**Hand-over note, visit to a robotics research institute**

The institute studies how separate robots join up into a larger body. It needs a modular robot swarm: five tracked crawlers and two hinged cubes that drive about alone, then couple into one three-legged walker. It will take four sets of seven a year.

What they asked for:

- **Size.** The arena's tunnels are 140 mm wide and high. No module may be longer than 160 mm, with everything that sticks out.
- **Mass.** One person lifts the walker on to a bench: 8 kg at most.
- **Strength.** A crawler in a leg must lift two more modules, held out level. The cube at the hip must hold out the front leg (a cube and a crawler) with one more 1 kg module on its tip.
- **Movement.** Leg joints need a right angle each way. The hip should cover 90° in 1.5 s. A crawler must also swing a neighbour that is coupled to its side.
- **Driving.** Crawlers 100 mm/s, cubes 50 mm/s. Cubes must also creep sideways to line up.
- **Coupling.** No hands, at any quarter turn, from 4 mm off line, locked within 3 s. It must hold with the power off, and pass power and data.
- **Sight.** Crawlers must detect an obstacle 500 mm ahead or behind.
- **Power.** One hour of work per charge. Their chargers are for 22.2 V lithium packs.
- **Place.** A dry, heated hall with a flat floor. Researchers want to reach the electronics easily.

They have about €40,000 for a set.

Our maker is a small precision machine shop. There is no money for moulds or dies, and one fitter assembles everything.

---

### What the legs have to carry

I plan on 1 kg a module, so 7 kg for the walker. The crawler (the Scout) is 52.5 mm from centre to front dock and 71 mm to rear dock. The cube is 52.5 mm to each of its four docks.

- **Scout bend.** Two Scouts held by their rear docks: 9.81 × (0.142 + 0.2655) = 4.0 N·m, and about 0.1 for its own rear wall.
- **Hip.** Cube, Scout and a further Scout held rear first: 9.81 × (0.105 + 0.210 + 0.352) = 6.5 N·m, and about 0.15 for half the hip itself. Call it 6.7.
- **Dock under that load.** 9.81 × (0.0525 + 0.1575 + 0.2995) = 5.0 N·m at its face.

### Three choices that set the layout

| Choice | Taken | Rejected, and why |
|---|---|---|
| Scout's two joints | Gearmotors across the body, beside the joint axis, each with a 5:1 spur stage | Two gearmotors in line on the axis: 2 × 76 = 152 mm, wider than the tunnel. Each gives 1 N·m; one module alone needs 1.2 |
| Cube's hinge | Flat motor, 4:1 planetary stage, 100:1 strain-wave set | The Scout's gearmotor with a larger wheel: 8 N·m from its 1.5 N·m peak needs 5.3:1, which leaves 28°/s, or 3.2 s for 90° |
| Coupling | Sprung bolts, hooked by one turning ring | Magnets: 5.0 N·m about a 19 mm rim needs 263 N. Two tracks pull 2 × 0.069 / 0.010 = 14 N, so the modules could not drive apart |

Price decides where the strain-wave sets go: only in the two hinges that need their speed. The Scouts' ten joints use planetary gearheads and spur wheels that we hob ourselves.

### Scout: layers from the middle outward

Six cells with foam pads make a stack 33.4 mm thick. Outside it, on each side, come:

- the cage wall, to 17.9 mm from the middle
- the bend arm, 19.5 to 23.5
- the side plate, 24 to 28
- the track, 29.5 to 46, with the spur wheel inside its loop
- the dock, to 52.5.

The right wheel bends the rear wall by ±90°. The left one turns the side dock by ±180° on the same axis.

Each stage has 15 and 75 teeth of module 0.7, and holds 5 N·m. On the same centres, 18 and 72 would hold only 4 of the 4.1 that the bend needs. The driver's limit of 5 N·m puts 5,000 / 26.25 = 190 N on a tooth. The pinion's root sees about 190 / (4 × 0.7 × 0.29) = 234 MPa, so it is alloy steel. Two 3 mm dowels on a 7 mm radius take the torque into the driven arm: 5,000 / 14 = 357 N each, or 51 MPa.

A second arm follows on the left. Its shank is set back 0.9 mm and so stands 1.4 mm from the side plate. I estimate that it springs up to 1 mm when a foot stands on the edge of its rear wall.

The tracks are bought hobby belts, since a belt of our own would need a mould. A ten-tooth sprocket sits directly on a 12 mm gearmotor: 110 rpm at a 10 mm radius is 115 mm/s.

### Cube: a hinge held from one side

The drive gives 0.02 × 4 × 0.9 × 100 × 0.7 = 5 N·m continuously and is limited to 8. It sits in a drum on one half (the bar half) and turns the other through a single crossed roller bearing. Three modules out sideways tilt that bearing with 9.81 × (0.131 + 0.236 + 0.378) = 7.3 N·m, against the 17 it stands. A second bearing would need a bracket where the cells lie, beside the motor.

The price is spring: I estimate up to 2 mm at the far cheek. The bar wall is cut back there to leave 2.5 mm.

Plain rollers would drive the cube but not shift it sideways. Ours carry a six-start thread of 9 mm lead, one left-hand and one right-hand. Turned alike they drive. Turned against each other they were to creep sideways, but on a flat floor the thread has nothing to bite into: they only turn the cube. Each keeps to its own half of the width, so that they pass when the cube folds.

### Dock: four bolts, four holes, one ring

Every dock has four bolts on a 26 mm circle and four holes between them, so any two faces meet at each quarter turn. The holes are bevelled to 10.4 mm and the tips are 0.6 mm, so a bolt finds its hole from 4.9 mm off. A plain 6 mm hole would allow 2.7.

The hooks' lips grow from 0.45 to 1.6 mm in a 1.5 mm neck: they draw the faces together and wedge. The worst bolt pulls 5,000 / 26 = 192 N, or 15 MPa in its 4 mm neck.

A one-start worm turns the 74-tooth ring by 12°. That is 2.5 turns, or 1.4 s.

Springs push the bolts out 9 mm. Four pressed flush need about 7 N, less than a module's weight. The nine sprung contacts press too, so whether a module stands flat on a free dock is to be tested.

The Scout's side docks have no ring. That saves ten lock drives a set, but two such docks can't hold each other.

### Pieces at four sets a year

| Pieces | Material | Process, and what it asks |
|---|---|---|
| Side, rear and star plates, arms, dock housings, laser holders, roller brackets | Aluminium 6061-T6 | Milled; rounded pocket corners, bearing seats in one set-up |
| Cube walls, cheeks, drum, drive arm | 6061-T6, black anodised | Milled; floors down to 1 mm |
| Front plate, cheek cover and ring | 6061-T6; cover and ring black anodised | Laser cut; flat, holes drilled after |
| Hubs, dock discs, rollers, sleeve, flange, posts | 6061-T6 | Turned; hubs, discs and flange then drilled, the rollers' flats milled |
| Joint wheels; idler axles | 7075-T6 | Turned; wheels hobbed, and greased against the steel pinion |
| Lock rings, pinions | 42CrMo4 | Turned, hobbed; the rings' hooks and lug then milled, the pinions' D-bores broached |
| Roller gears | Brass C360 | Turned, hobbed; D-bores broached |
| Cone bolts, worms | Stainless 303 | Turned |
| Bolt springs | Spring steel | Wound from wire |
| Idlers, sprockets, dock bases | Acetal | Turned; sprocket teeth milled and D-bores broached, bases drilled |
| Cell cage, cell cover, camera bracket | PETG | Printed; the cage's windows are pointed, to need no support |
| Boards | FR4 | Etched, reflowed |

Nothing needs a mould or die. Motors, reducers, bearings, cells, belts, contacts, lasers and cameras are bought.

### Leads across moving joints

The Scout's rear wall is wired by a ribbon and a lead, both in loops longer than the bend takes up. All five Scouts have this ribbon and a cable to the front camera: without them the cameras would be blind and the rear dock would have no Ethernet. No lead runs from module to module, since it would have to be plugged in by hand: the dock's contacts carry power and data. The turning dock's lead twists in the hub's bore, which limits it to half a turn each way. In the cube, leads cross close to the hinge axis. The hall is dry, so the boards themselves are the outer walls and can be reached at once.

### Order for one fitter

1. Fill each dock face down: motor, worm and ring (not in the Scout's side docks), then bolts and springs. Close it with its board.
2. Scout: fit the right side and its hub, the cage with cells and boards, the rear plate with its arm, then the left side and front plate. Add star plates, side docks, idlers and tracks, and the end docks last.
3. Cube: fit roller and drum to the bar wall, then cells and cheek. Close the post half over it and add the docks.

Docks come off with four screws from outside.

### Check against the brief

The model that follows doesn't have the floor stand, the hinge brake, a sideways drive for the cubes or the radio stop yet. All four hold up its release.

| Target | Verdict |
|---|---|
| 160 mm long, 140 mm wide and high | Met: Scout 141.5 × 123 × 105, cube 123 × 123 × 105.5, bolts out |
| 8 kg | Not shown yet: 7.0 kg is the plan. The pieces' masses have to be summed, and the modules weighed |
| Crawler lifts two | Missed. The joint needs 4.1 N·m and holds 5. But on its other two feet the walker would tip toward the lifted modules, so for this lift and the next the hip's free rear dock must be locked to a stand bolted to the floor. The stand is still to be designed: a dock at the hip's height, with a column and floor bolts sized for both lifts. The control refuses them unless that dock is locked to it |
| Hip holds front leg and one more | Missed. The joint needs 6.7 N·m. The driver's limit of 8 covers that for a short lift, where 7 would barely do (the reducer stands 11); to be tested with weighed modules. But it is over the continuous 5: for long holding the hinge motor needs a spring-applied brake of over 6.7 / 400 = 0.017 N·m, and room for it has to be found. The walker also tips over its side feet, which reach 71 mm forward at best: 9.81 × (0.034 + 0.139 + 0.281) = 4.5 N·m against 5 × 9.81 × 0.071 = 3.5. If the feet carry nothing, the dock on the stand bears 9.81 × (5 × 0.0525 + 0.1575 + 0.2625 + 0.4045) = 10.7 N·m, or 33 MPa in the worst bolt's neck; to be tested |
| Right angle each way; side swing | Met: ±90°, ±180°. Even with its whole weight 71 mm off the side dock's axis, a neighbour needs 9.81 × 0.071 = 0.7 N·m of the joint's 5 |
| Hip 90° in 1.5 s | 1.0 s at 90°/s; to be tested under full load |
| 100 and 50 mm/s, sideways | 115 and 60 mm/s (the cube's rollers are set to 570°/s; their gears would allow 122 mm/s); speed under load and grip to be tested. Sideways is missed. To ask the institute: may a cube line up by turning, driving and turning back, or must three driven omni-wheels replace the rollers? Room for these in a folded cube is still to be proved |
| Coupling from 4 mm, in 3 s | 4.9 mm by geometry, 1.4 s, and no lead to plug in by hand; to be tested |
| Holds unpowered | Worm lead angle 5.7°; to be tested with grease |
| Power and data | Nine contacts a dock, 2 A each; to be tested |
| 500 mm sight | The holders' bores tilt the lasers 2° up in front and 5° down behind: at 500 mm the lines run 11.5 + 17.5 = 29 and 78.5 − 43.7 = 35 mm above the floor, and meet a cube, whose walls start at 52.5 − 29.5 = 23. At 7° both, the front line would be 73 mm up and miss anything lower, and the rear one, 17 mm up, would pass under a cube. Whether the arena has lower obstacles is for the institute to say. Both ends to be tested |
| One hour, 22.2 V | Six cells, 31 Wh; a Scout's joint and track motors total 14 W, a cube's hinge and roller motors 16 W. The boards' draw has to be added. To be tested |
| €40,000 | Not costed yet: parts and shop hours have to be priced before release. Served by hobby belts, planetary gearheads and ringless side docks |

One weak spot I accept: nothing is sealed. Two I don't: the joints have no brakes, so a raised leg would drop when the power goes, and there is no stop button, so researchers can only stop each module at its own switch. The Scouts' joint motors end 0.5 mm from the opposite wheel, which leaves no room for brakes: a relay on each side board shorts the motor's windings when the power goes, so that a leg sinks slowly; to be tested. A cube's hinge still drops until it has its brake. A hand-held radio stop must cut the motors of all seven, also when its signal is lost. Its receivers and their circuit have to be worked out together with the hinge brake: without that, a stop would drop the front leg.

design.py (build123d, millimetres) builds the pieces and their assembly, and ends with product, the parts list, where each made piece names the folder of its shop programs. Part 1 of 4:

FILE: design.py
"""SYMBRION / organism: five tracked Scout modules and two Backbone cubes, docked into a three-legged walker."""
import math
from collections import defaultdict
from functools import cache

from build123d import *


FACE = 52.5  # centre of a module to a dock's face
BOARD_T = 1.6
PITCH = {1.6: 0.35, 2: 0.4, 2.5: 0.45, 3: 0.5}  # ISO 261 coarse threads
CLEAR = {1.6: 1.8, 2: 2.2, 2.5: 2.7, 3: 3.2}  # ISO 273 fine clearance holes
SUNK = 2.24  # head of an ISO 10642 screw, in diameters

# ---- Dock. Its face lies on z = 0 and looks to +z; the motor lug is at +y.
DOCK_T = 6.5
DOCK_FLAT, DOCK_CORNER = 22, 11.5  # octagon: centre to a flat, half a flat
DOCK_CROWN, LUG_TOP, LUG_FACE, LUG_FOOT, LUG_WALL = 25, 28, 18, 13.2, 2.5
DISC_D = 38  # passive dock
WELL_D = 14  # opening round the contacts
BOLT_R, BOLT_ANGLE, SOCKET_ANGLE = 13, -22.5, 22.5
GUIDE_D, BEVEL_D = 6, 10.4  # guides and sockets are reamed alike
FACE_WALL = 4.1  # a parting bolt's head is in the socket's land before its shank has left it
BOLT_D, BOLT_OUT, NECK_D, NECK_TO, CONE_FROM, TIP_D = 5.94, 9, 4, 5.6, 6, 0.6
COLLAR_D, COLLAR_T, NECK_BEVEL = 6.6, 1, 0.15
POCKET_D, TIP_HOLE_D = 7.2, 4  # room behind the board for the dock's own bolts and the partner's tips
POCKET_DEPTH = FACE_WALL + COLLAR_T + BOLT_OUT
SPRING_BORE, SPRING_SEAT = 3.2, 3
SPRING_D, SPRING_WIRE, SPRING_COILS, SPRING_FREE = 3, 0.25, 17, 24.5  # a module's own weight presses the four bolts of a dock flush
SPRING_FITTED = POCKET_DEPTH + SPRING_SEAT
BOARD_BACK = DOCK_T + BOARD_T
BASE_BACK, BASE_D, BASE_FLANGE_D, BASE_FLANGE_T = 15.2, 35, 46, 2
SCREW_FAR, SCREW_NEAR, SCREW_SINK = 18.3, 10.2, 0.1  # the heads lie this far below the mating face
SLOTTED_HEAD, SLOTTED_RIM, DOCK_SCREW_L = 3.8, 0.3, 14  # ISO 2009 M2
DOCK_SCREWS = [(SCREW_FAR, SCREW_NEAR), (-SCREW_NEAR, SCREW_FAR), (-SCREW_FAR, -SCREW_NEAR), (SCREW_NEAR, -SCREW_FAR)]
DOCK_SPARES = [(SCREW_FAR, -SCREW_NEAR), (-SCREW_FAR, SCREW_NEAR), (-SCREW_NEAR, -SCREW_FAR)]
DISC_SCREW_R, DISC_SCREW_ANGLE, DISC_SCREW_SEAT = 16.2, 48, 3
CONTACT_R, CONTACT_D, LOCK_PLUG = 4.8, 1.6, (40, 10)
LOCK_MODULE, LOCK_TEETH, LOCK_TURN, LOCK_SPARE = 0.5, 74, 12, 1  # the ring is tight after its turn, and may go on by the spare
LOCK_BORE, LOCK_PLAY, LOCK_BACKLASH = 16, 0.05, 0.05
LOCK_T = DOCK_T - FACE_WALL - 2 * LOCK_PLAY
BOLT_SLOT_W, KEYHOLE_W, HOOK_W = 6.8, 6.3, 4.3
HOOK_RAMP = [(0.1, 0.45), (1.5, 1.4), (2.95, 1.6)]  # way along a hook and thickness of its lip: a lead-in that draws the docks together from 1 apart, then an 8 degree wedge that clamps them
STOP_D, STOP_H, STOP_R, STOP_ANGLE, STOP_PLAY = 2, 1.2, 16.2, 229.5, 0.1  # the ring's lug, which ends its opening
WORM_PITCH_D, WORM_L, WORM_THREAD_L, WORM_NECK_L, WORM_NECK_D, WORM_BORE_L, WORM_PLAY = 5, 18.4, 6, 3.2, 3.6, 6.7, 0.15
WORM_PIP, WORM_HEEL, WORM_SCREW_Z, WORM_END_PLAY = (3, 3.5), (5.6, 2), 4.2, 0.1  # pip and heel bear on the housing: they take the thrust, and the pip the ring's push
LOCK_HELIX = math.asin(LOCK_MODULE / WORM_PITCH_D)
LOCK_PITCH_R = LOCK_MODULE * LOCK_TEETH / 2 / math.cos(LOCK_HELIX)
LOCK_TIP_R = LOCK_PITCH_R + LOCK_MODULE
WORM_D, WORM_ROOT_D, WORM_LEAD = WORM_PITCH_D + 2 * LOCK_MODULE, WORM_PITCH_D - 2.5 * LOCK_MODULE, math.pi * LOCK_MODULE / math.cos(LOCK_HELIX)
WORM_Y, WORM_Z, WORM_START = LOCK_PITCH_R + WORM_PITCH_D / 2, -5, LUG_WALL + WORM_END_PLAY
WORM_ROOM_END = LUG_FACE - WORM_START - WORM_L - WORM_PIP[1] - WORM_END_PLAY
KEY_WAY = 2.2  # slot through which a key reaches the lock motor's screw
PRESSURE_ANGLE = 20

# ---- 12 mm gearmotor (N20): 3 mm D shaft, two M1.6 threads 9 apart.
MICRO_W, MICRO_H, MICRO_GEARS, MICRO_CAN, MICRO_TAGS = 12, 10, 9, 14, 2
MICRO_SHAFT, MICRO_FLAT, MICRO_SHAFT_L, MICRO_BOSS, MICRO_APART = 3, 2.5, 9, 4, 9
BOND = 0.03  # play of a seat that is filled with retaining compound
SLIP, TIGHT, LEAD_IN = 0.02, 0.01, 0.3  # a pilot's clearance a side, a journal's interference or clearance in its bearing, and the chamfer on both
WEB = 1  # floor of the pockets that lighten the plates
MAGNET, MAGNET_SEAT, MAGNET_TOP = (6, 2.5), 6.1, 42  # on a joint's axis, under the angle sensor on the back of a board

# ---- Scout: x forward, y left, z up. Pieces of a side are drawn as seen from outside that side.
REAR_FACE = 71
WALL, FRONT_T, REAR_T = 100, 3, 4
WALL_BACK = BOARD_BACK + BASE_FLANGE_T  # a dock's face to its end plate
FRONT_IN, REAR_IN = FACE - WALL_BACK - FRONT_T, REAR_FACE - WALL_BACK - REAR_T
SIDE_IN, SIDE_T, SIDE_REACH, SIDE_CORNER = 24, 4, 48, 18.5
SIDE_OUT = SIDE_IN + SIDE_T
SIDE_WINDOWS = [(-26, 14, 19), (-26, -14, 19), (-7, 28, 19), (-7, -28, 19), (26, 0, 12)]
IDLER_FAR, IDLER_NEAR, IDLER_FRONT = 42.3, 16, 27.7
RIM_IDLERS = [(-IDLER_NEAR, IDLER_FAR), (-IDLER_NEAR, -IDLER_FAR), (IDLER_FRONT, -IDLER_FAR)]
PLAIN_IDLERS = [(-IDLER_FAR, IDLER_NEAR), (-IDLER_FAR, -IDLER_NEAR)]
IDLER_D, IDLER_RIM_D, IDLER_WAIST_D, IDLER_NECK_D, IDLER_BAND, IDLER_RIM_T, IDLER_L = 14, 17.5, 8, 11, 9, 1.4, 19.5
IDLER_CUP_D, IDLER_CUP_T, IDLER_DISH, IDLER_PLAY = 9, 1.6, (12.5, 0.5), 0.1
AXLE_BORE, AXLE_D, AXLE_HEAD_D, AXLE_HEAD_T, AXLE_THREAD_L, AXLE_SLOT = 5, 4.9, 6.5, 2.2, 4, 0.8
AXLE_L = IDLER_L - IDLER_CUP_T + 2 * IDLER_PLAY
SPROCKET, SPROCKET_D, SPROCKET_TEETH, SPROCKET_TOOTH, SPROCKET_IN, SPROCKET_L = (25.4, 40), 18.6, 10, (1.6, 1.8, 2.6), 30, 12.2  # tooth: high, thick, wide
SPROCKET_SCREW_Z, SPROCKET_JOURNAL, SPROCKET_EYE = 2.6, (5.9, 2), 6  # its outer end runs in the star plate
TRACK_IN, TRACK_W, TRACK_BAND, TRACK_PAD, TRACK_RIB, TRACK_LINKS = 29.5, 16.5, 1.4, 1.1, 0.7, 51
TRACK_MID = TRACK_IN + TRACK_W / 2
MOTOR_SINK = 2  # motors sit this deep in the side plates
GEAR_MODULE, WHEEL_TEETH, PINION_TEETH, GEAR_PLAY = 0.7, 75, 15, 0.06
GEAR_CENTRES, MOTOR_ANGLE = GEAR_MODULE * (WHEEL_TEETH + PINION_TEETH) / 2, 40
GEARHEAD_D, GEARHEAD_L, GEARMOTOR_L, TAIL_D, GEARMOTOR_SHAFT, GEARMOTOR_SHAFT_L = 22, 46, 58, 20, 4, 18.1
GEARHEAD_PILOT, GEARHEAD_SCREW_R, GEARMOTOR_FLAT = 10, 8.5, 3.5
WHEEL_IN, WHEEL_T, WHEEL_BOSS_D, WHEEL_BOSS_T, WHEEL_DISH_D, WHEEL_DISH_T, WHEEL_BORE = 32.5, 4, 37.5, 0.8, 45, 2.6, 22
PINION_IN, PINION_T, PINION_HUB_D, PINION_HUB_L = 32, 5, 8.7, 3.6  # the hub is thinner than the teeth's root, so that the hob runs out over it
JOINT_BEARING, DOCK_BEARING, PIVOT_BEARING, PINION_BEARING = (20, 27, 4), (35, 44, 5), (10, 15, 3), (8, 12, 3.5)  # 6704, 6707, 6700 and MR128
BEARING_LIP, PRESS, BUSH_PRESS = 0.5, 0.02, 0.06  # a seat is this much smaller than the bearing or plastic bush in it
JOINT_SEAT, DOCK_SEAT = (round(b[1] - PRESS, 2) for b in (JOINT_BEARING, DOCK_BEARING))
PIVOT_SEAT, PINION_SEAT = (round(b[1] - TIGHT, 2) for b in (PIVOT_BEARING, PINION_BEARING))
HUB_FLANGE_D, HUB_PILOT_D, HUB_SCREW_R, HUB_STUB_D, HUB_BORE, HUB_WELL_D, PIVOT_SHOULDER_D = 31, 8, 7, 14, 12, 16, 10.8
HUB_GROMMET = (10, HUB_BORE, 5, 13.5, 0.8)  # bore, outside, length, flange and its thickness; the lead's plug passes it
DOWEL = (3, 8)  # m6, tight in the hub's reamed holes
CODE_RING, CODE_RING_Z = (WHEEL_BORE, 28, 2), 29.5  # absolute encoder of the turning dock
READER, READER_EARS, READER_AT, READER_SCREW = (5, 8, 3.8), (17, 1.5), -17, 6.2
ARM_IN, ARM_T, ARM_W, ARM_EYE_D, FOOT_L, FOOT_T, FOOT_SCREW = 19.5, 4, 12, 22, 38, 4.5, 14
BUSH_D, BUSH_LIP = 16, 0.4
ARM_RELIEF = 0.9  # the idle arm's shank is set back from the side plate, toward which it springs when the Scout stands on its rear wall's edge
STAR_T, STAR_REACH, STAR_FRONT, STAR_CORNER, STAR_NOTCH_D, STAR_RING_D = 2, 46, 32.5, 18, 15.4, 49
STAR_OUT = FACE - BOARD_BACK
STAR_POSTS, STAR_POST_D, POST_SINK = [(-39, 0), (3, 39), (3, -39)], 5, 0.8  # the posts stand in seats, which put the bearings of star and side plate in line
POST_POSITION, DOWEL_POSITION = 0.03, 0.01  # position tolerances of the posts and their seats, and of the dowels' holes
PINION_BOSS_D = 14.6
ENCODER_PLUG = (-26, 21)  # on the back of the left board
STAR_SPOKE, STAR_RIM = (4, 5), 1.8  # ribs from the middle to the posts and the pinion's bearing, wide and high; windows between them
SIDE_PLUG, MOTOR_PLUG, PLUG_ROOM = (28.5, -4), (26, 22), (8.5, 15.5)  # on the backs of the side boards
SIDE_BOARD_SCREWS, RING_BOARD_D = [(-33, 5), (-8, -34), (28, 7)], 43
CELL, FOAM_T = (40, 58, 5), 1.7  # 1400 mAh pouch, over its transfer tape; a foam pad at each end of the stack gives 1.2 as the cells swell
CELLS, CAGE_WALL, CAGE_FRONT, CAGE_BAR_T, CAGE_SCREW_Z = 6, 1.2, 12, 5.6, 36
STACK = CELLS * CELL[2] + 2 * FOAM_T
CAGE_SCREW_X = CAGE_FRONT - CAGE_BAR_T / 2
TOP_BOARD_Z, BOTTOM_BOARD_Z, DECK_SCREW_Y, DECK_REAR, DECK_NARROW = 45.2, -39, 20, -23, 18
FRONT_SCREWS = [31, -33]  # heights of the screws that hold the side plates
PLATE_CORNER_HOLE = 47
FRONT_LASER, REAR_LASER, FRONT_TILT, REAR_TILT, LASER_D, LASER_L, LASER_WINDOW_D = (0, -41), (-22.5, 26), 2, 5, 6, 10, 9  # the front laser looks up, the rear one down
HOLDER, HOLDER_SCREW = (20, 12, 4.2), 7.2
REAR_NOTCH = (26, 20)
REAR_WINDOWS = [(34, 31, 22), (34, -31, 22), (-34, -31, 22), (0, -35, 22), (37, 0, 20), (-37, 0, 20)]
FRONT_OPENINGS = [[(47.5, -44), (47.5, -3), (24.5, -3), (24.5, -24), (30, -30), (30, -44)], [(47.5, 0), (47.5, 35), (30, 35), (30, 28), (24.5, 22), (24.5, 0)]]
FRONT_CAMERA, REAR_CAMERA, CAMERA_D, CAMERA_H, BRACKET_T = (-18.5, 23), (-27.5, 9), 5, 4.5, 5
FRONT_PLUG_Z, RIBBON_PLUG, REAR_PLUG, REAR_LASER_PLUG, FLEX_PLUG, TRACK_PLUG = 42, (0, 42), (0, -35), (-7, 34), (-15, 0), (1, 13.5)
TOP_PLUGS, RING_PLUG, LOOP_PLUG_Y = (15.9, 2, -13.9), (-9, 6), 8.5  # under the top board: riser, left board, right board; turning dock

# ---- Backbone cube: x along the hinge, y toward the post wall, z up. Walls and cheeks are drawn in their dock's coordinates.
CUBE_OUT, CUBE_TOP, CUBE_BOTTOM = 51, 36, -29.5
WALL_IN, CHEEK_IN, CHEEK_STEP, CHEEK_R, CHEEK_STEP_R, CHEEK_RIM = 36.5, FACE - BASE_BACK, 40, 36, 33.5, 2.2
TRAY_TOP, TRAY_BOTTOM, TRAY_FAR, TRAY_R, TRAY_EAVE = 29, -27, 48, 3, 33.5
SEAT_D, SEAT_BOSS_D, RELIEF = 35, 7, 3  # a board lies on a round seat and four bosses; round them the tray is deeper, for the plugs
TRAY_FLOOR, TRAY_LEDGE = -BOARD_BACK - RELIEF, 0.25  # each level steps in from the one above
CHEEK_PLUG, CHEEK_WAY, ROLLER_PLUG = (44.2, -9), 17, (17, -22)  # the cheek's lead and its plugs pass a window and a notch this wide
HINGE_PLUG, LINK_PLUGS, POST_PLUGS = (0, 33.5), [(21, 33), (21, 40.5)], [(-9, -24.8), (-22, -24.8), (15, -24.8)]  # across the hinge: bus and SPI, Ethernet; on the post wall: bus and SPI, the manager's, Ethernet
CABLE_GROOVE = 2.5
CHEEK_ROOM, CHEEK_ROOM_HALF = 2, 15  # the bar wall is set back under the other half's cheek, which springs toward it under a load across the hinge
BAR_HALF, BAR_TOP, BAR_T, BAR_RIM = 37, 50, 12, 3
BAR_WINDOWS = [(x - 8.5, 29, x + 8.5, 44.5) for x in (-21, 0, 21)]
CHEEK_SCREWS, CHEEK_SCREW_Y = [-21, 3], 40.5
COVER_R, COVER_T, COVER_BORE = 34.5, 2, 38
COVER_SCREWS = [(17, 26), (15, 21), (-3, 28), (-18.5, 21), (-26, 9), (-26, -9), (-17, -21)]
COVER_SLOTS = [(-12.5, 0, 5, 30), (-20, 0, 3, 26), (12, -2, 4, 26), (18.5, 0, 4, 30)]
POST_D, POST_H, POST_AT, POST_THREAD_L = 10, 17, 45, 4.5
REDUCER_D, REDUCER_W, REDUCER_PCD, REDUCER_CUP_L, REDUCER_PITCH_D = 40, 5, 35, 14.5, 27.94  # CSF-11 strain wave set
REDUCER_BOSS, REDUCER_BORE, REDUCER_OUT_PCD, REDUCER_HUB, REDUCER_HUB_L, REDUCER_SHAFT, REDUCER_RATIO = 17.8, 6, 12, 12.5, 3.6, 5, 100
OUTPUT_BEARING, OUTPUT_SHOULDER_D, OUTPUT_SPIGOT = (20, 31, 5), 23, 1.5  # crossed rollers, 17 N m of tilt: it carries the post half alone
OUTPUT_SEAT, SLEEVE_BORE = round(OUTPUT_BEARING[1] + TIGHT, 2), 29.2
DRUM_D, DRUM_START, DRUM_LIP, DRUM_FOOT = 44, -30.3, 2, 3  # the foot reaches from the drum's underside to this height, and the leads pass over it
DRUM_SCREWS, DRUM_HOLE = [(-26, -1), (-26, -18.5), (-7, -19)], (4.5, 16)
BEARING_AT = DRUM_START + DRUM_LIP
OUTPUT_FACE = BEARING_AT + OUTPUT_BEARING[2] + 1.8  # the flexspline's face on the output hub
REDUCER_AT = OUTPUT_FACE + REDUCER_CUP_L
CLAMP_GAP = 0.2  # the circular spline stands this far clear of the drum, on the bearing sleeve
FLANGE_RIM = REDUCER_AT + REDUCER_W - 0.9
DRUM_FLOOR, DRUM_END = REDUCER_AT - CLAMP_GAP, FLANGE_RIM - CLAMP_GAP - 0.1
DRIVE_ARM_AT, DRIVE_ARM_T, DRIVE_ARM_R, MAGNET_BOSS_D = -34.8, 4, 33, 8.4
TENON, DRIVE_ARM_SCREWS = (-46, -21, 12), [(x, z) for x in (34.5, 42.5) for z in (-16, 7)]  # the arm's foot, let into the post wall: its end, bottom and top
TENON_PLAY = 0.2  # at the tenon's far end
HINGE_SCREW_SINK = 0.2
FLANGE_D, FLANGE_END, FLAT_MOTOR_D, WAVE_SCREWS = 43, 0.5, 30, (45, 135)
STAGE_D, STAGE_T, STAGE_PILOT, STAGE_RATIO, STAGE_SCREW_SINK = 42, 4.5, 28, 4, 2.5  # the motor's planetary stage
ROLLER_D, ROLLER_PITCH, ROLLER_STARTS, ROLLER_GROOVE, ROLLER_Y = 12, 1.5, 6, (0.3, 0.6), 43  # groove: floor and depth
ROLLER_FROM, ROLLER_TO = -42, -3  # each roller keeps to its own half of the width, so that the two pass at 90 degrees
ROLLER_Z, ROLLER_PIN_D, ROLLER_BUSH = ROLLER_D / 2 - FACE, 2.95, (3, 4.5, 3, 7.5, 0.75)
ROLLER_MODULE, ROLLER_TEETH, ROLLER_MOTOR_TEETH, ROLLER_GEAR_T, ROLLER_GEAR_AT = 0.5, 17, 30, 3.5, 5.2
ROLLER_CENTRES = ROLLER_MODULE * (ROLLER_TEETH + ROLLER_MOTOR_TEETH) / 2
LUG_T, PAD = 2.5, (5, 4.5, 6)  # roller bracket: its lug, and its pad on the wall
FLAT_CELL, THICK_CELL, CELL_PAD = (60, 56, 3), (26.5, 38, 9.5), 0.25  # 1400 mAh pouches, over their transfer tape, and the pad between them and a wall
THICK_CELL_AT = FLANGE_END + STAGE_T + 0.8 + CELL_PAD  # close to the motor, so that the cheek cover has room to spring at their other end
PACK_AT, PACK_WALL, PACK_SINK, FLAT_CELLS, THICK_CELLS = (1.6, 6), 1.2, 1, 4, 2  # the flat cells are let into the wall, and have as much room to swell under their cover
MANAGER, MANAGER_AT, PACK_SLOT_Z = (35, 20.5), (-12.2, 24.9), 9

HIP_HEIGHT, HIP_ROLL = 180.75, 1.9
HIP_HINGE, NECK_HINGE = 4, 67
BENDS = {"left thigh": -73, "right thigh": -83, "left foot": -8, "right foot": 0, "front foot": -24}
LEFT_FOOT_TURN = 8
RIGHT, LEFT = 1, -1  # a side's own x is the Scout's x times this
LOW = (Align.CENTER, Align.CENTER, Align.MIN)
HIGH = (Align.CENTER, Align.CENTER, Align.MAX)


def polar(r, angle):
    return r * math.cos(math.radians(angle)), r * math.sin(math.radians(angle))


def circle_of(r, start, count=4):
    return [polar(r, start + 360 * k / count) for k in range(count)]


def seen(side, points):
    """Points of the Scout's side view, as they lie for someone who faces that side."""
    return [(side * p[0], *p[1:]) for p in points]


BOLTS, SOCKETS = circle_of(BOLT_R, BOLT_ANGLE), circle_of(BOLT_R, SOCKET_ANGLE)
DISC_SCREWS = circle_of(DISC_SCREW_R, DISC_SCREW_ANGLE)
WHEEL_SCREWS = SOCKETS
ARM_SCREWS, ARM_DOWELS = circle_of(HUB_SCREW_R, 0, 3), [polar(HUB_SCREW_R, angle) for angle in (60, -60)]
READER_SCREWS = [(READER_AT, y * READER_SCREW) for y in (-1, 1)]
OUTPUT_SCREWS, REDUCER_SCREWS = circle_of(REDUCER_OUT_PCD / 2, 0, 6), circle_of(REDUCER_PCD / 2, 0, 6)
PINION_ANGLE = {RIGHT: MOTOR_ANGLE, LEFT: 180 + MOTOR_ANGLE}  # the bend motor lies above, the dock motor below
GEARHEAD_SCREW_ANGLE = {RIGHT: 60, LEFT: 0}


# ================================================================ features that many pieces share

def on(z, points=((0, 0),)):
    """Places on a face at height z that looks up."""
    return Locations(*[(p[0], p[1], z) for p in points])


def under(z, points=((0, 0),)):
    """Places on a face at height z that looks down."""
    return Locations(*[Location((p[0], p[1], z), (180, 0, 0)) for p in points])


def facing(normal, *points):
    return Locations(*[Plane(p, z_dir=normal).location for p in points])


def blind_hole(d, depth):
    """A drilled hole with its 140 degree point."""
    Cylinder(d / 2, depth, align=HIGH, mode=Mode.SUBTRACT)
    with Locations((0, 0, -depth)):
        Cone(0, d / 2, d / 2 * math.tan(math.radians(20)), align=HIGH, mode=Mode.SUBTRACT)


def tapped_hole(d, depth):
    Cylinder(d / 2, depth, align=HIGH, mode=Mode.SUBTRACT)
    blind_hole(d - PITCH[d], depth + 2 * PITCH[d])


def recess(d, depth):
    Cylinder(d / 2, depth, align=HIGH, mode=Mode.SUBTRACT)


def seat(d, depth):
    """A bore for a bearing, a bush or a pilot, with its lead-in."""
    recess(d, depth)
    Cone(d / 2, d / 2 + LEAD_IN, LEAD_IN, align=HIGH, mode=Mode.SUBTRACT)


def journal(d, length):
    """Stands on the face, with a lead-in at its free end."""
    Cylinder(d / 2, length - LEAD_IN, align=LOW)
    with on(length):
        Cone(d / 2, d / 2 - LEAD_IN, LEAD_IN, align=HIGH)


def sunk_hole(d, depth, below=0):
    """Clearance and countersink for an ISO 10642 screw."""
    recess(CLEAR[d], depth)
    Cone(CLEAR[d] / 2, SUNK * d / 2 + below, (SUNK * d - CLEAR[d]) / 2 + below, align=HIGH, mode=Mode.SUBTRACT)


def windows(rows):
    for x, y, d in rows:
        with Locations((x, y)):
            Circle(d / 2, mode=Mode.SUBTRACT)


def oblong(x0, y0, x1, y1, r=0, mode=Mode.ADD):
    with Locations(((x0 + x1) / 2, (y0 + y1) / 2)):
        if r:
            RectangleRounded(x1 - x0, y1 - y0, r, mode=mode)
        else:
            Rectangle(x1 - x0, y1 - y0, mode=mode)


def outline(points, mode=Mode.ADD):
    area = sum(a[0] * b[1] - a[1] * b[0] for a, b in zip(points, [*points[1:], points[0]]))
    Polygon(*(points if area > 0 else points[::-1]), align=None, mode=mode)


def discs(d, points):
    return [Face(Wire.make_circle(d / 2, Plane((p[0], p[1], 0)))) for p in points]


def strips(*boxes):
    return [Face.make_rect(x1 - x0, y1 - y0, Plane(((x0 + x1) / 2, (y0 + y1) / 2, 0))) for x0, y0, x1, y1 in boxes]


def spoke(start, end, width):
    along = Vector(end) - Vector(start)
    return Face.make_rect(along.length, width, Plane(Vector(start) + along / 2, along, (0, 0, 1)))


def grown(face, by):
    return Face(face.outer_wire().offset_2d(by), [wire.offset_2d(-by) for wire in face.inner_wires()])


def cut_pockets(room, keep, floor, top, rim=0, r=2.1):
    """Hollows the room from top down to floor, all but a rim and what is to be kept; every corner has the radius r."""
    middles = Sketch([grown(room.face(), -rim - r)]) - [grown(face, r) for face in keep]
    for middle in middles.faces():
        if middle.area > 2:
            extrude(Pos(0, 0, floor) * grown(middle, r), top - floor, dir=(0, 0, 1), mode=Mode.SUBTRACT)


def d_bore(d, across):
    """A bore for a shaft with a flat, which looks to +y."""
    with BuildSketch() as sketch:
        Circle(d / 2)
        oblong(-d, across - d / 2, d, d, mode=Mode.SUBTRACT)
    return sketch.sketch


def section(*points):
    """Half section (radius, z) of a turned piece."""
    with BuildSketch(Plane.XZ) as sketch:
        outline(list(points))
    return sketch.sketch


def involute_teeth(module, teeth, backlash):
    pitch_r = module * teeth / 2
    base_r, root_r, tip_r = pitch_r * math.cos(math.radians(PRESSURE_ANGLE)), pitch_r - 1.25 * module, pitch_r + module
    involute = lambda r: math.tan(a := math.acos(min(base_r / r, 1))) - a
    half = lambda r: math.degrees((math.pi * module - 2 * backlash) / (4 * pitch_r) + involute(pitch_r) - involute(r))
    start_r, step = max(root_r, base_r), 360 / teeth
    edges = []
    for a in (k * step for k in range(teeth)):
        flanks = [[polar(r, a + way * half(r)) for r in (root_r, start_r, (start_r + tip_r) / 2, tip_r)] for way in (-1, 1)]
        edges += [Edge.make_three_point_arc(*flank[1:]) for flank in flanks]
        edges += [Edge.make_line(*flank[:2]) for flank in flanks if start_r > root_r]
        edges += [Edge.make_line(flanks[0][3], flanks[1][3]), Edge.make_line(flanks[1][0], polar(root_r, a + step - half(root_r)))]
    face = Face(Wire(edges))
    return face if face.normal_at().Z > 0 else -face


def bolt_pockets(z, through):
    """Behind a dock's board, whose back lies at z: spring pockets for its own bolts, holes for the partner's tips."""
    with on(z, BOLTS):
        recess(POCKET_D, POCKET_DEPTH - BOARD_BACK)
    with on(z, SOCKETS):
        recess(TIP_HOLE_D, through)


def dock_face():
    with on(0):
        recess(WELL_D, DOCK_T)
    with on(0, BOLTS):
        recess(GUIDE_D, DOCK_T)
    with on(0, SOCKETS):
        CounterSinkHole(GUIDE_D / 2, BEVEL_D / 2, DOCK_T, 90)


# ================================================================ dock

def make_dock_housing():
    a, b, key_y = DOCK_FLAT, DOCK_CORNER, WORM_Y - MICRO_APART / 2
    stop_end = STOP_ANGLE - math.degrees(STOP_PLAY / STOP_R)
    with BuildPart() as housing:
        with BuildSketch():
            outline([(a, -b), (a, b), (a + b - LUG_FOOT, LUG_FOOT), (LUG_FACE, LUG_FOOT), (LUG_FACE, LUG_TOP), (8, LUG_TOP), (4, DOCK_CROWN),
                     (-10, DOCK_CROWN), (-a, b), (-a, -b), (-b, -a), (b, -a)])
        extrude(amount=-DOCK_T)
        with BuildSketch(Plane.XY.offset(-DOCK_T)):  # room for the lock ring, the motor's screw and its key
            Circle(LOCK_TIP_R + 0.2)
            Circle(LOCK_BORE / 2 - LOCK_PLAY, mode=Mode.SUBTRACT)
            oblong(0, 11, LUG_FACE - LUG_WALL, WORM_Y, 1.5)
            oblong(-a, key_y - KEY_WAY / 2, 0, key_y + KEY_WAY / 2)
        extrude(amount=DOCK_T - FACE_WALL, mode=Mode.SUBTRACT)
        with BuildSketch(Plane.XY.offset(-FACE_WALL)):  # the ring's lug meets the end of this slot when the lock is open
            SlotArc(Edge.make_circle(STOP_R, start_angle=stop_end - LOCK_TURN - LOCK_SPARE, end_angle=stop_end), STOP_D + 2 * STOP_PLAY)
        extrude(amount=STOP_H + 0.2, mode=Mode.SUBTRACT)
        with BuildSketch(Plane.XY.offset(-DOCK_T)):  # room for the worm; its pip runs on the end and on the step
            oblong(WORM_ROOM_END, WORM_Y - WORM_D / 2 - 0.2, 0, WORM_Y + WORM_PIP[0] / 2 + LOCK_PLAY, 1.2)
            oblong(WORM_ROOM_END + WORM_PIP[1] - 0.8, WORM_Y - WORM_D / 2 - 0.2, LUG_FACE - LUG_WALL, WORM_Y + WORM_D / 2 + 0.2, 1.5)
            oblong(8.5, key_y - 2.2, LUG_FACE - LUG_WALL, WORM_Y + WORM_D / 2 + 1.6, 1.1)
        extrude(amount=DOCK_T + WORM_Z + WORM_D / 2 + 0.3, mode=Mode.SUBTRACT)
        with BuildSketch(Plane.XY.offset(-DOCK_T)):  # fork for the gearmotor's boss
            oblong(LUG_FACE - 2 * LUG_WALL, WORM_Y - MICRO_BOSS / 2 - SLIP, LUG_FACE + 1, WORM_Y + MICRO_BOSS / 2 + SLIP)
        extrude(amount=DOCK_T + WORM_Z + MICRO_BOSS / 2 + SLIP, mode=Mode.SUBTRACT)
        dock_face()
        with on(0, DOCK_SCREWS + DOCK_SPARES):
            CounterSinkHole(CLEAR[2] / 2, SLOTTED_HEAD / 2 + SLOTTED_RIM + SCREW_SINK, DOCK_T, 90)
        with facing((1, 0, 0), (LUG_FACE, key_y, WORM_Z)):
            recess(CLEAR[1.6], LUG_WALL)
    return housing.part


def make_dock_disc():
    with BuildPart() as disc:
        Cylinder(DISC_D / 2, DOCK_T, align=HIGH)
        chamfer(disc.edges().sort_by(Axis.Z)[-1], 0.7)
        dock_face()
        with under(-DOCK_T, BOLTS):
            recess(POCKET_D, DOCK_T - FACE_WALL)
        with on(0, DISC_SCREWS):
            recess(3.2, DISC_SCREW_SEAT)
            recess(CLEAR[1.6], DOCK_T)
    return disc.part


def make_dock_base():
    with BuildPart() as base:
        Cylinder(BASE_FLANGE_D / 2, BASE_FLANGE_T, align=HIGH)
        Cylinder(BASE_D / 2 - 0.05, BASE_BACK - BOARD_BACK, align=HIGH)
        Hole(WELL_D / 2)
        bolt_pockets(0, BASE_BACK)
        with on(0, DOCK_SCREWS):
            Hole(CLEAR[2] / 2)
    return base.part


def make_cone_bolt():
    r, back = BOLT_D / 2, -FACE_WALL - COLLAR_T
    with BuildPart() as bolt:
        revolve(section((0, back), (COLLAR_D / 2, back), (COLLAR_D / 2, -FACE_WALL), (r, -FACE_WALL), (r, FACE_WALL - NECK_BEVEL), (r - NECK_BEVEL, FACE_WALL),
                        (NECK_D / 2, FACE_WALL), (NECK_D / 2, NECK_TO), (r - NECK_BEVEL, NECK_TO), (r, NECK_TO + NECK_BEVEL), (r, CONE_FROM), (TIP_D / 2, BOLT_OUT), (0, BOLT_OUT)), Axis.Z)
        with under(back):
            seat(SPRING_BORE, SPRING_SEAT - back)
    return bolt.part


def make_bolt_spring(length=SPRING_FITTED):
    with BuildPart() as spring:
        Cylinder(SPRING_D / 2, length, align=LOW)
        Hole(SPRING_D / 2 - SPRING_WIRE)
    return spring.part


def make_pushed_spring():
    """The same spring, behind a bolt that is pushed in."""
    return make_bolt_spring(SPRING_FITTED - BOLT_OUT)


def hook_place(k):
    """On a keyhole's centre, with x along its hook."""
    angle = SOCKET_ANGLE + 90 * k
    return Location(polar(BOLT_R, angle), angle + 90 + (LOCK_TURN + LOCK_SPARE) / 2)


def make_lock_ring():
    """Drawn open. The dock's own bolts stand in four slots; the partner's pass four keyholes, and their heads ride up the backs of the hooks."""
    teeth, twist = involute_teeth(2 * LOCK_PITCH_R / LOCK_TEETH, LOCK_TEETH, LOCK_BACKLASH), math.degrees(LOCK_T / 2 * math.tan(LOCK_HELIX) / LOCK_PITCH_R)
    with BuildPart(mode=Mode.PRIVATE) as ramp:
        for way, lip in [(HOOK_RAMP[0][0], 0), *HOOK_RAMP, (HOOK_RAMP[-1][0], LOCK_T)]:
            with BuildSketch(Plane.XY.offset(-lip)), Locations((way / 2, 0)):
                SlotCenterToCenter(way, KEYHOLE_W)
        loft(ruled=True)
    with BuildPart() as ring:
        loft([Pos(0, 0, -LOCK_T) * Rot(0, 0, -twist) * teeth, Rot(0, 0, twist) * teeth], ruled=True)
        Hole(LOCK_BORE / 2)
        with Locations(*[hook_place(k) for k in range(4)]):
            add(ramp.part, mode=Mode.SUBTRACT)
        with BuildSketch():
            for start, width in ((BOLT_ANGLE, BOLT_SLOT_W), (SOCKET_ANGLE, HOOK_W)):
                for k in range(4):
                    SlotArc(Edge.make_circle(BOLT_R, start_angle=start + 90 * k, end_angle=start + LOCK_TURN + LOCK_SPARE + 90 * k), width)
        extrude(amount=-LOCK_T, mode=Mode.SUBTRACT)
        with on(0, [polar(STOP_R, STOP_ANGLE)]):
            Cylinder(STOP_D / 2, STOP_H, align=LOW)
    return ring.part


def worm_gap(r):
    """Width of the worm's groove at radius r."""
    return WORM_LEAD / 2 + WORM_PLAY + (2 * r - WORM_PITCH_D) * math.tan(math.radians(PRESSURE_ANGLE))


def make_worm():
    """One start, right hand. A groove crosses +x at the middle of the thread."""
    neck, root, over = WORM_L - WORM_THREAD_L, WORM_ROOT_D / 2, WORM_D / 2 + 0.1
    with BuildPart() as worm:
        Cylinder(WORM_PIP[0] / 2, WORM_L + WORM_PIP[1], align=LOW)
        chamfer(worm.edges().sort_by(Axis.Z)[-1], 0.8)
        Cylinder(WORM_HEEL[0] / 2, WORM_L, align=LOW)
        with on(WORM_L):
            Cylinder(WORM_D / 2, WORM_L - WORM_HEEL[1], align=HIGH)
        with BuildPart(mode=Mode.PRIVATE) as groove:
            sweep(section((root, -worm_gap(root) / 2), (over, -worm_gap(over) / 2), (over, worm_gap(over) / 2), (root, worm_gap(root) / 2)),
                  Edge.make_helix(WORM_LEAD, WORM_LEAD, WORM_PITCH_D / 2), is_frenet=True)
        revolve(section((WORM_NECK_D / 2, neck - WORM_NECK_L), (WORM_D, neck - WORM_NECK_L), (WORM_D, neck), (WORM_NECK_D / 2, neck)), Axis.Z, mode=Mode.SUBTRACT)
        for k in range(-3, 3):
            with on(WORM_L - WORM_THREAD_L / 2 + k * WORM_LEAD):
                add(groove.part, mode=Mode.SUBTRACT)
        with under(0):
            blind_hole(MICRO_SHAFT, WORM_BORE_L)
        with facing((0, 1, 0), (0, WORM_D / 2, WORM_SCREW_Z)):
            recess(1.6, WORM_D / 2)  # M1.6
    return worm.part


def make_contact_crown():
    with BuildPart() as crown:
        with BuildSketch():
            Circle(CONTACT_R + 0.3)
            Circle(CONTACT_R - 0.3, mode=Mode.SUBTRACT)
            Rectangle(2 * CONTACT_R, 0.6)
        extrude(amount=0.5)
        with on(0, [(0, 0), *circle_of(CONTACT_R, 0, 8)]):
            Cylinder(CONTACT_D / 2 + 0.2, DOCK_T - 2.5, align=LOW)
            Cylinder(CONTACT_D / 2 - 0.2, DOCK_T, align=LOW)
    return crown.part


# ================================================================ Scout

def make_side_plate(side):
    r, c = SIDE_REACH, SIDE_CORNER
    motor, tail = polar(GEAR_CENTRES, PINION_ANGLE[side]), polar(GEAR_CENTRES, 180 - PINION_ANGLE[-side])
    (sx, sy), = seen(side, [SPROCKET])
    axles, posts = seen(side, RIM_IDLERS + PLAIN_IDLERS), seen(side, STAR_POSTS)
    cage_screws, reader = seen(side, [(CAGE_SCREW_X, CAGE_SCREW_Z), (CAGE_SCREW_X, -CAGE_SCREW_Z + 2)]), seen(side, READER_SCREWS) * (side == LEFT)
    with BuildPart() as plate:
        with BuildSketch() as shape:
            outline(seen(side, [(FRONT_IN, -r), (FRONT_IN, r), (-c, r), (-r, c), (-r, -c), (-c, -r)]))
        extrude(amount=SIDE_T)
        keep = [*discs(JOINT_SEAT + 5, [(0, 0)]), *discs(GEARHEAD_D + 3, [motor]), *discs(7.5, axles + posts), *discs(5, cage_screws + reader),
                *strips((sx - 8.2, sy - 7.2, sx + 8.2, r), *[(side * FRONT_IN - 9, y - 2.5, side * FRONT_IN + 9, y + 2.5) for y in FRONT_SCREWS])]
        cut_pockets(shape.sketch, keep, WEB, SIDE_T, 2)  # on the outside, behind wheel and track
        with BuildSketch():
            for x, y, d in [*seen(side, SIDE_WINDOWS), (*tail, TAIL_D + 1), (*motor, GEARHEAD_PILOT), (sx, sy, MICRO_BOSS + 0.2), (0, 0, JOINT_BEARING[1] - 2)]:
                add(discs(d, [(x, y)]))
        extrude(amount=SIDE_T, mode=Mode.SUBTRACT)
        with on(SIDE_T):
            seat(JOINT_SEAT, SIDE_T - BEARING_LIP)
        with BuildSketch():  # seats of the two motors
            with Locations(motor):
                Circle(GEARHEAD_D / 2 + 0.2)
            oblong(sx - MICRO_W / 2 - 1, sy - MICRO_H / 2 - 1, sx + MICRO_W / 2 + 1, r + 2, 1.5)
        extrude(amount=MOTOR_SINK, mode=Mode.SUBTRACT)
        with Locations(motor), on(0, circle_of(GEARHEAD_SCREW_R, GEARHEAD_SCREW_ANGLE[side], 3)):
            Hole(CLEAR[2] / 2)
        with on(0, [(sx - MICRO_APART / 2, sy), (sx + MICRO_APART / 2, sy)]):
            Hole(CLEAR[1.6] / 2)
        with on(0, axles):
            Hole(3 / 2)  # M3
        with on(SIDE_T, posts):
            recess(STAR_POST_D, POST_SINK)
            Hole(2 / 2)  # M2
        with on(0, cage_screws):
            Hole(2.4 / 2)
        if reader:
            with on(0, reader):
                Hole(1.6 / 2)  # M1.6
        with facing((side, 0, 0), *[(side * FRONT_IN, y, SIDE_T / 2) for y in FRONT_SCREWS]):
            tapped_hole(2, 5.8)
    return plate.part


def make_right_plate():
    return make_side_plate(RIGHT)


def make_left_plate():
    return make_side_plate(LEFT)


def end_plate_holes(thickness, laser):
    with on(0, DOCK_SCREWS + [(laser[0] - HOLDER_SCREW, laser[1]), (laser[0] + HOLDER_SCREW, laser[1])]):
        recess(2, thickness)  # M2
    with GridLocations(2 * PLATE_CORNER_HOLE, 2 * PLATE_CORNER_HOLE, 2, 2):
        recess(1.8, thickness)


FRONT_PLATE_SCREWS = [(x * (SIDE_IN + SIDE_T / 2), y) for x in (-1, 1) for y in FRONT_SCREWS]
REAR_PLATE_SCREWS = [(x * (ARM_IN + ARM_T / 2), y * FOOT_SCREW) for x in (-1, 1) for y in (-1, 1)]


def make_front_plate():
    with BuildPart() as plate:
        with BuildSketch():
            Rectangle(WALL, WALL)
            oblong(-39, 38, 39, WALL, 1.5, Mode.SUBTRACT)  # cable ways
            oblong(-23, -WALL, -11, -30, 1.5, Mode.SUBTRACT)
            oblong(11, -WALL, 23, -30, 1.5, Mode.SUBTRACT)
            for x in (-1, 1):  # in front of the tracks
                outline([(x * a, b) for a, b in FRONT_OPENINGS[0]], Mode.SUBTRACT)
                outline([(x * a, b) for a, b in FRONT_OPENINGS[1]], Mode.SUBTRACT)
            oblong(-19, 23.5, 19, 35, 3, Mode.SUBTRACT)
            windows([(0, 0, BASE_D + 0.2), (*FRONT_LASER, LASER_WINDOW_D - 1), (0, -27.5, 14)])
        extrude(amount=-FRONT_T)
        end_plate_holes(FRONT_T, FRONT_LASER)
        with on(0, FRONT_PLATE_SCREWS):
            sunk_hole(2, FRONT_T)
    return plate.part


def make_rear_plate():
    (x, y), notch = REAR_LASER, (-REAR_NOTCH[0] / 2, WALL / 2 - REAR_NOTCH[1], REAR_NOTCH[0] / 2, WALL)
    with BuildPart() as plate:
        with BuildSketch() as shape:
            RectangleRounded(WALL, WALL, 1.5)
        extrude(amount=-REAR_T)
        keep = [*discs(BASE_FLANGE_D + 1, [(0, 0)]), *discs(8, REAR_PLATE_SCREWS), *discs(6, [(x - HOLDER_SCREW, y), (x + HOLDER_SCREW, y)]),
                *discs(8, circle_of(PLATE_CORNER_HOLE * math.sqrt(2), 45)), *[discs(d + 2, [at])[0] for *at, d in REAR_WINDOWS], *strips((notch[0] - 1.2, notch[1] - 1.2, notch[2] + 1.2, WALL))]
        cut_pockets(shape.sketch, keep, WEB - REAR_T, 0, 1.5)  # under the board
        with BuildSketch():
            oblong(*notch, 2)
            for *at, d in [(0, 0, BASE_D + 0.2), (*REAR_LASER, LASER_WINDOW_D - 1), *REAR_WINDOWS]:
                add(discs(d, [at]))
        extrude(amount=-REAR_T, mode=Mode.SUBTRACT)
        end_plate_holes(REAR_T, REAR_LASER)
        with on(0, REAR_PLATE_SCREWS):
            sunk_hole(2, REAR_T)
    return plate.part


def make_arm(bore, screws=(), bush=False):
    with BuildPart() as arm:
        with BuildSketch() as shape:
            Circle(ARM_EYE_D / 2)
            oblong(-REAR_IN, -ARM_W / 2, 0, ARM_W / 2)
            oblong(-REAR_IN, -FOOT_L / 2, FOOT_T - REAR_IN, FOOT_L / 2)
            fillet([v for v in shape.vertices() if abs(abs(v.Y) - ARM_W / 2) < 0.01], 3.5)
        extrude(amount=ARM_T)
        Hole(bore / 2)
        if bush:  # shut in between this lip and the hub's shoulder
            with on(ARM_T):
                seat(BUSH_D, ARM_T - BUSH_LIP)
            with BuildSketch(Plane.XY.offset(ARM_T)):  # relief between eye and foot
                oblong(FOOT_T - REAR_IN, -FOOT_L / 2, -ARM_EYE_D / 2, FOOT_L / 2)
            extrude(amount=-ARM_RELIEF, mode=Mode.SUBTRACT)
        if screws:
            with under(0, screws):
                sunk_hole(2.5, ARM_T)
            with on(0, ARM_DOWELS):
                Hole(DOWEL[0] / 2)
        with facing((-1, 0, 0), *[(-REAR_IN, y * FOOT_SCREW, ARM_T / 2) for y in (-1, 1)]):
            recess(2, FOOT_T)  # M2
    return arm.part


def make_driven_arm():
    return make_arm(HUB_PILOT_D, ARM_SCREWS)


def make_idle_arm():
    return make_arm(HUB_STUB_D + 0.5, bush=True)


def make_joint_wheel():
    with BuildPart() as wheel:
        extrude(involute_teeth(GEAR_MODULE, WHEEL_TEETH, GEAR_PLAY), WHEEL_T)
        Cylinder(WHEEL_BOSS_D / 2, WHEEL_T + WHEEL_BOSS_T, align=LOW)
        with under(0):
            recess(WHEEL_DISH_D, WHEEL_DISH_T)
        Hole(WHEEL_BORE / 2)
        with on(0, WHEEL_SCREWS):
            Hole(CLEAR[2] / 2)
    return wheel.part


def make_pinion():
    """Its hub lies toward the gearhead; its journal runs in a bearing in the star plate."""
    shoulder = DOCK_BEARING_IN - PINION_IN
    with BuildPart() as pinion:
        extrude(involute_teeth(GEAR_MODULE, PINION_TEETH, GEAR_PLAY), PINION_T)
        Cylinder(PINION_HUB_D / 2, PINION_HUB_L, align=HIGH)
        Cylinder(PINION_HUB_D / 2, shoulder, align=LOW)
        with on(shoulder):
            journal(PINION_BEARING[0] - BOND, PINION_BEARING[2])
        extrude(d_bore(GEARMOTOR_SHAFT, GEARMOTOR_FLAT), shoulder + PINION_BEARING[2], both=True, mode=Mode.SUBTRACT)
        with facing((0, 1, 0), (0, PINION_HUB_D / 2, -PINION_HUB_L / 2)):
            recess(2, PINION_HUB_D / 2)  # M2
    return pinion.part


BEND_HUB_SEAT = SIDE_OUT + BEARING_LIP
BEND_HUB_FACE = WHEEL_IN - WHEEL_BOSS_T
DOCK_BEARING_IN = WHEEL_IN + WHEEL_T + WHEEL_BOSS_T


def make_bend_hub():
    """Shut in between the side plate's bearing and the star's. z is measured from the Scout's middle plane."""
    arm = ARM_IN + ARM_T
    with BuildPart() as hub:
        with under(BEND_HUB_FACE):
            Cylinder(HUB_FLANGE_D / 2, BEND_HUB_FACE - BEND_HUB_SEAT - 1.2, align=LOW)
            Cylinder(WHEEL_BORE / 2, BEND_HUB_FACE - BEND_HUB_SEAT, align=LOW)
        with under(BEND_HUB_SEAT):
            journal(JOINT_BEARING[0] + TIGHT, BEND_HUB_SEAT - arm)
        with under(arm):
            journal(HUB_PILOT_D - 2 * SLIP, 2)
        with on(BEND_HUB_FACE):
            journal(WHEEL_BORE - 2 * SLIP, 1.7)
            Cylinder(PIVOT_SHOULDER_D / 2, DOCK_BEARING_IN - BEND_HUB_FACE, align=LOW)
        with on(DOCK_BEARING_IN):
            journal(PIVOT_BEARING[0] - BOND, MAGNET_TOP - DOCK_BEARING_IN)
        with on(MAGNET_TOP):
            recess(MAGNET_SEAT, MAGNET[1])
        with under(arm - 2):
            blind_hole(5.5, 14)
        with on(0, ARM_SCREWS):
            Hole(2.5 / 2, 2 * FACE)  # M2.5
        with on(0, ARM_DOWELS):
            Hole(DOWEL[0] / 2, 2 * FACE)
        with on(BEND_HUB_FACE, [(x, -y) for x, y in WHEEL_SCREWS]):
            recess(2, WHEEL_T)  # M2
    return hub.part


def make_dock_hub():
    """Carries the turning dock; the dock bearing takes a pull, the joint bearing a push. z is measured from the Scout's middle plane."""
    start, end = ARM_IN + HUB_GROMMET[4], DOCK_BEARING_IN + DOCK_BEARING[2]
    with BuildPart() as hub:
        with under(STAR_OUT):
            Cylinder(DISC_D / 2, STAR_OUT - end, align=LOW)
        for top, d, bottom in ((end, DOCK_BEARING[0] + TIGHT, DOCK_BEARING_IN), (DOCK_BEARING_IN, WHEEL_BORE - 2 * SLIP, BEND_HUB_SEAT),
                               (BEND_HUB_SEAT, JOINT_BEARING[0] - TIGHT, SIDE_IN), (SIDE_IN, HUB_STUB_D - 2 * SLIP, start)):
            with under(top):
                journal(d, top - bottom)
        Hole(HUB_BORE / 2)
        with on(STAR_OUT):
            recess(HUB_WELL_D, STAR_OUT - SIDE_IN - 2)
        with on(STAR_OUT, BOLTS):
            recess(POCKET_D, POCKET_DEPTH - BOARD_BACK)
        with on(STAR_OUT, WHEEL_SCREWS):
            recess(TIP_HOLE_D, 1.5)
            recess(2, STAR_OUT - DOCK_BEARING_IN)  # M2
        with on(STAR_OUT, DISC_SCREWS):
            tapped_hole(1.6, 3.6)
    return hub.part

def side_outline(side, notch=STAR_NOTCH_D):
    """What lies inside the track: the outline of a star plate and of the board on it."""
    r, c = STAR_REACH, STAR_CORNER
    with BuildSketch() as sketch:
        outline(seen(side, [(STAR_FRONT, -r + 8), (STAR_FRONT, r - 3), (STAR_FRONT - 3, r), (-c, r), (-r, c), (-r, -c), (-c, -r), (IDLER_FRONT, -r)]))
        windows([(x, y, notch) for x, y in seen(side, RIM_IDLERS + PLAIN_IDLERS)])
    return sketch.sketch


def make_star_plate(side):
    boss_t, post_l = STAR_OUT - DOCK_BEARING_IN, STAR_OUT - SIDE_OUT + POST_SINK
    pinion, posts, eye = polar(GEAR_CENTRES, PINION_ANGLE[side]), seen(side, STAR_POSTS), seen(side, [SPROCKET])
    boss_d, board_screws = (SEAT_D + 0.6, []) if side == RIGHT else (STAR_RING_D, seen(side, SIDE_BOARD_SCREWS))
    with BuildPart() as star:
        extrude(side_outline(side), -STAR_T)
        ribs, ties = [spoke((0, 0), p, STAR_SPOKE[0]) for p in (*posts, pinion)], [spoke(p, eye[0], 4) for p in ((0, 0), posts[1])]
        keep = [*discs(max(boss_d, DISC_D) + 1, [(0, 0)]), *discs(PINION_BOSS_D + 1, [pinion]), *discs(8, posts), *discs(10, eye), *discs(6, board_screws), *[grown(rib, 0.3) for rib in ribs], *ties]
        cut_pockets(side_outline(side), keep + [spoke((0, 0), p, 3) for p in board_screws], -STAR_T, 0, STAR_RIM)
        with BuildSketch():  # notches for the board's plugs
            for x, y in ((MOTOR_PLUG[0], -side * MOTOR_PLUG[1]), SIDE_PLUG):
                with Locations((side * (x + PLUG_ROOM[0] / 2), y)):
                    RectangleRounded(2 * PLUG_ROOM[0], PLUG_ROOM[1] + 3 * (side == RIGHT), 2.1)
        extrude(amount=-STAR_T, mode=Mode.SUBTRACT)
        extrude(ribs, STAR_SPOKE[1], dir=(0, 0, -1))
        Cylinder(boss_d / 2, boss_t, align=HIGH)
        with under(0, posts):
            journal(STAR_POST_D - 2 * SLIP, post_l)
        with on(0, posts):
            sunk_hole(2, post_l)
        with on(0, [pinion]):
            Cylinder(PINION_BOSS_D / 2, boss_t, align=HIGH)
        if side == RIGHT:  # base of the fixed dock, and housing of the bend hub's outer bearing
            Hole(WELL_D / 2)
            with under(-boss_t):
                seat(PIVOT_SEAT, PIVOT_BEARING[2])
            bolt_pockets(0, boss_t)
            with on(0, DISC_SCREWS):
                tapped_hole(1.6, 3.6)
        else:  # housing of the turning dock's bearing, with a web to the pinion's
            extrude(spoke((0, 0), Vector(pinion) * 0.88, PINION_BOSS_D - 2), boss_t, dir=(0, 0, -1))
            Hole(DOCK_BEARING[1] / 2 - 1.2)
            recess(RING_BOARD_D + 2, 0.5)
            with under(-boss_t):
                seat(DOCK_SEAT, DOCK_BEARING[2])
            with on(0, board_screws):
                recess(2, STAR_T)  # M2
        with under(-boss_t, [pinion]):
            seat(PINION_SEAT, PINION_BEARING[2])
            recess(PINION_BEARING[1] - 1, boss_t)
        with under(-STAR_T, eye):
            seat(SPROCKET_EYE, STAR_T)
    return star.part


def make_right_star():
    return make_star_plate(RIGHT)


def make_left_star():
    return make_star_plate(LEFT)


IDLER_BAND_FROM = TRACK_MID - IDLER_BAND / 2 - SIDE_OUT - IDLER_PLAY


def make_idler(rim_d):
    waist, neck, band, rim = IDLER_WAIST_D / 2, IDLER_NECK_D / 2, IDLER_BAND_FROM, IDLER_L - IDLER_RIM_T
    with BuildPart() as idler:
        revolve(section((0, 0), (waist, 0), (waist, band), (IDLER_D / 2, band), (IDLER_D / 2, band + IDLER_BAND), (neck, band + IDLER_BAND), (neck, rim),
                        (rim_d / 2, rim), (rim_d / 2, IDLER_L - 0.3), (rim_d / 2 - 0.3, IDLER_L), (0, IDLER_L)), Axis.Z)
        with on(IDLER_L):
            if rim_d > IDLER_D:
                recess(*IDLER_DISH)
            recess(IDLER_CUP_D, IDLER_CUP_T)
            recess(AXLE_BORE, IDLER_L)
    return idler.part


def make_rim_idler():
    return make_idler(IDLER_RIM_D)


def make_plain_idler():
    return make_idler(IDLER_D)


AXLE_RELIEF = (2.3, 1.1)  # diameter and width, at the end of an M3 thread


def make_idler_axle():
    top, relief = AXLE_L + AXLE_HEAD_T, AXLE_RELIEF[0] / 2
    with BuildPart() as axle:
        revolve(section((0, -AXLE_THREAD_L), (1.1, -AXLE_THREAD_L), (1.5, 0.4 - AXLE_THREAD_L), (1.5, -AXLE_RELIEF[1]), (relief, -AXLE_RELIEF[1]), (relief, 0), (AXLE_D / 2, 0),
                        (AXLE_D / 2, AXLE_L), (AXLE_HEAD_D / 2, AXLE_L), (AXLE_HEAD_D / 2, top - 0.6), (AXLE_HEAD_D / 2 - 0.8, top), (0, top)), Axis.Z)
        with on(top):
            Box(2 * AXLE_HEAD_D, AXLE_SLOT, 1, align=HIGH, mode=Mode.SUBTRACT)
    return axle.part


def make_sprocket():
    high, thick, wide = SPROCKET_TOOTH
    r = SPROCKET_D / 2
    with BuildPart() as sprocket:
        Cylinder(r, SPROCKET_L, align=LOW)
        with BuildSketch(Plane.XY.offset(TRACK_MID - SPROCKET_IN)):
            with PolarLocations(0, SPROCKET_TEETH, 90):
                outline([(r - 0.5, -thick / 2 - 0.1), (r + high, -thick / 4), (r + high, thick / 4), (r - 0.5, thick / 2 + 0.1)])
        extrude(amount=wide / 2, both=True)
        with on(SPROCKET_L):
            journal(*SPROCKET_JOURNAL)
        extrude(d_bore(MICRO_SHAFT, MICRO_FLAT), SPROCKET_L + SPROCKET_JOURNAL[1], mode=Mode.SUBTRACT)
        with facing((0, 1, 0), (0, r, SPROCKET_SCREW_Z)):
            recess(3, r)  # M3
    return sprocket.part


def make_cell_cage():
    """Scout's coordinates. Open at the rear; its two bars stand between the side plates and carry the top and bottom boards."""
    length, high, wide = CELL[0] + CAGE_WALL, CELL[1] + 0.6, STACK
    front = Plane.YZ.offset(CAGE_FRONT)
    with BuildPart() as cage:
        with BuildSketch(front):
            Rectangle(wide + 2 * CAGE_WALL, high + 2 * CAGE_WALL)
        extrude(amount=-length)
        with BuildSketch(front):
            oblong(-SIDE_IN, CAGE_SCREW_Z - 3, SIDE_IN, TOP_BOARD_Z)
            oblong(-SIDE_IN, BOTTOM_BOARD_Z, SIDE_IN, 5 - CAGE_SCREW_Z)
            Rectangle(wide + 2 * CAGE_WALL, 2 * CAGE_SCREW_Z)
            oblong(-12, high / 2 + CAGE_WALL + 0.5, 12, TOP_BOARD_Z - 4, 2, Mode.SUBTRACT)  # cable way
        extrude(amount=-CAGE_BAR_T)
        with BuildSketch(front.offset(-CAGE_WALL)):
            Rectangle(wide, high)
        extrude(amount=-length, mode=Mode.SUBTRACT)
        with BuildSketch(Plane.XZ):  # windows in the side walls, pointed so that they print without support
            outline([(5, -25), (5, 25), (-1, 25), (-26, 0), (-1, -25)])
        extrude(amount=SIDE_IN, both=True, mode=Mode.SUBTRACT)
        with BuildSketch(Plane.XZ.offset(-wide / 2)):  # the turning dock's lead lies in this slot, clear of the arm
            outline([(5, 20), (5, 32), (2.5, 32), (-9.5, 20)])
        extrude(amount=-CAGE_WALL, mode=Mode.SUBTRACT)
        for y in (-1, 1):
            with facing((0, y, 0), (CAGE_SCREW_X, y * SIDE_IN, CAGE_SCREW_Z), (CAGE_SCREW_X, y * SIDE_IN, 2 - CAGE_SCREW_Z)):
                recess(1.7, 6.5)
            with facing((0, 0, 1), (CAGE_SCREW_X, y * DECK_SCREW_Y, TOP_BOARD_Z)):
                recess(1.7, 6)
            with facing((0, 0, -1), (CAGE_SCREW_X, y * (DECK_NARROW - 4), BOTTOM_BOARD_Z)):
                recess(1.7, 6)
    return cage.part
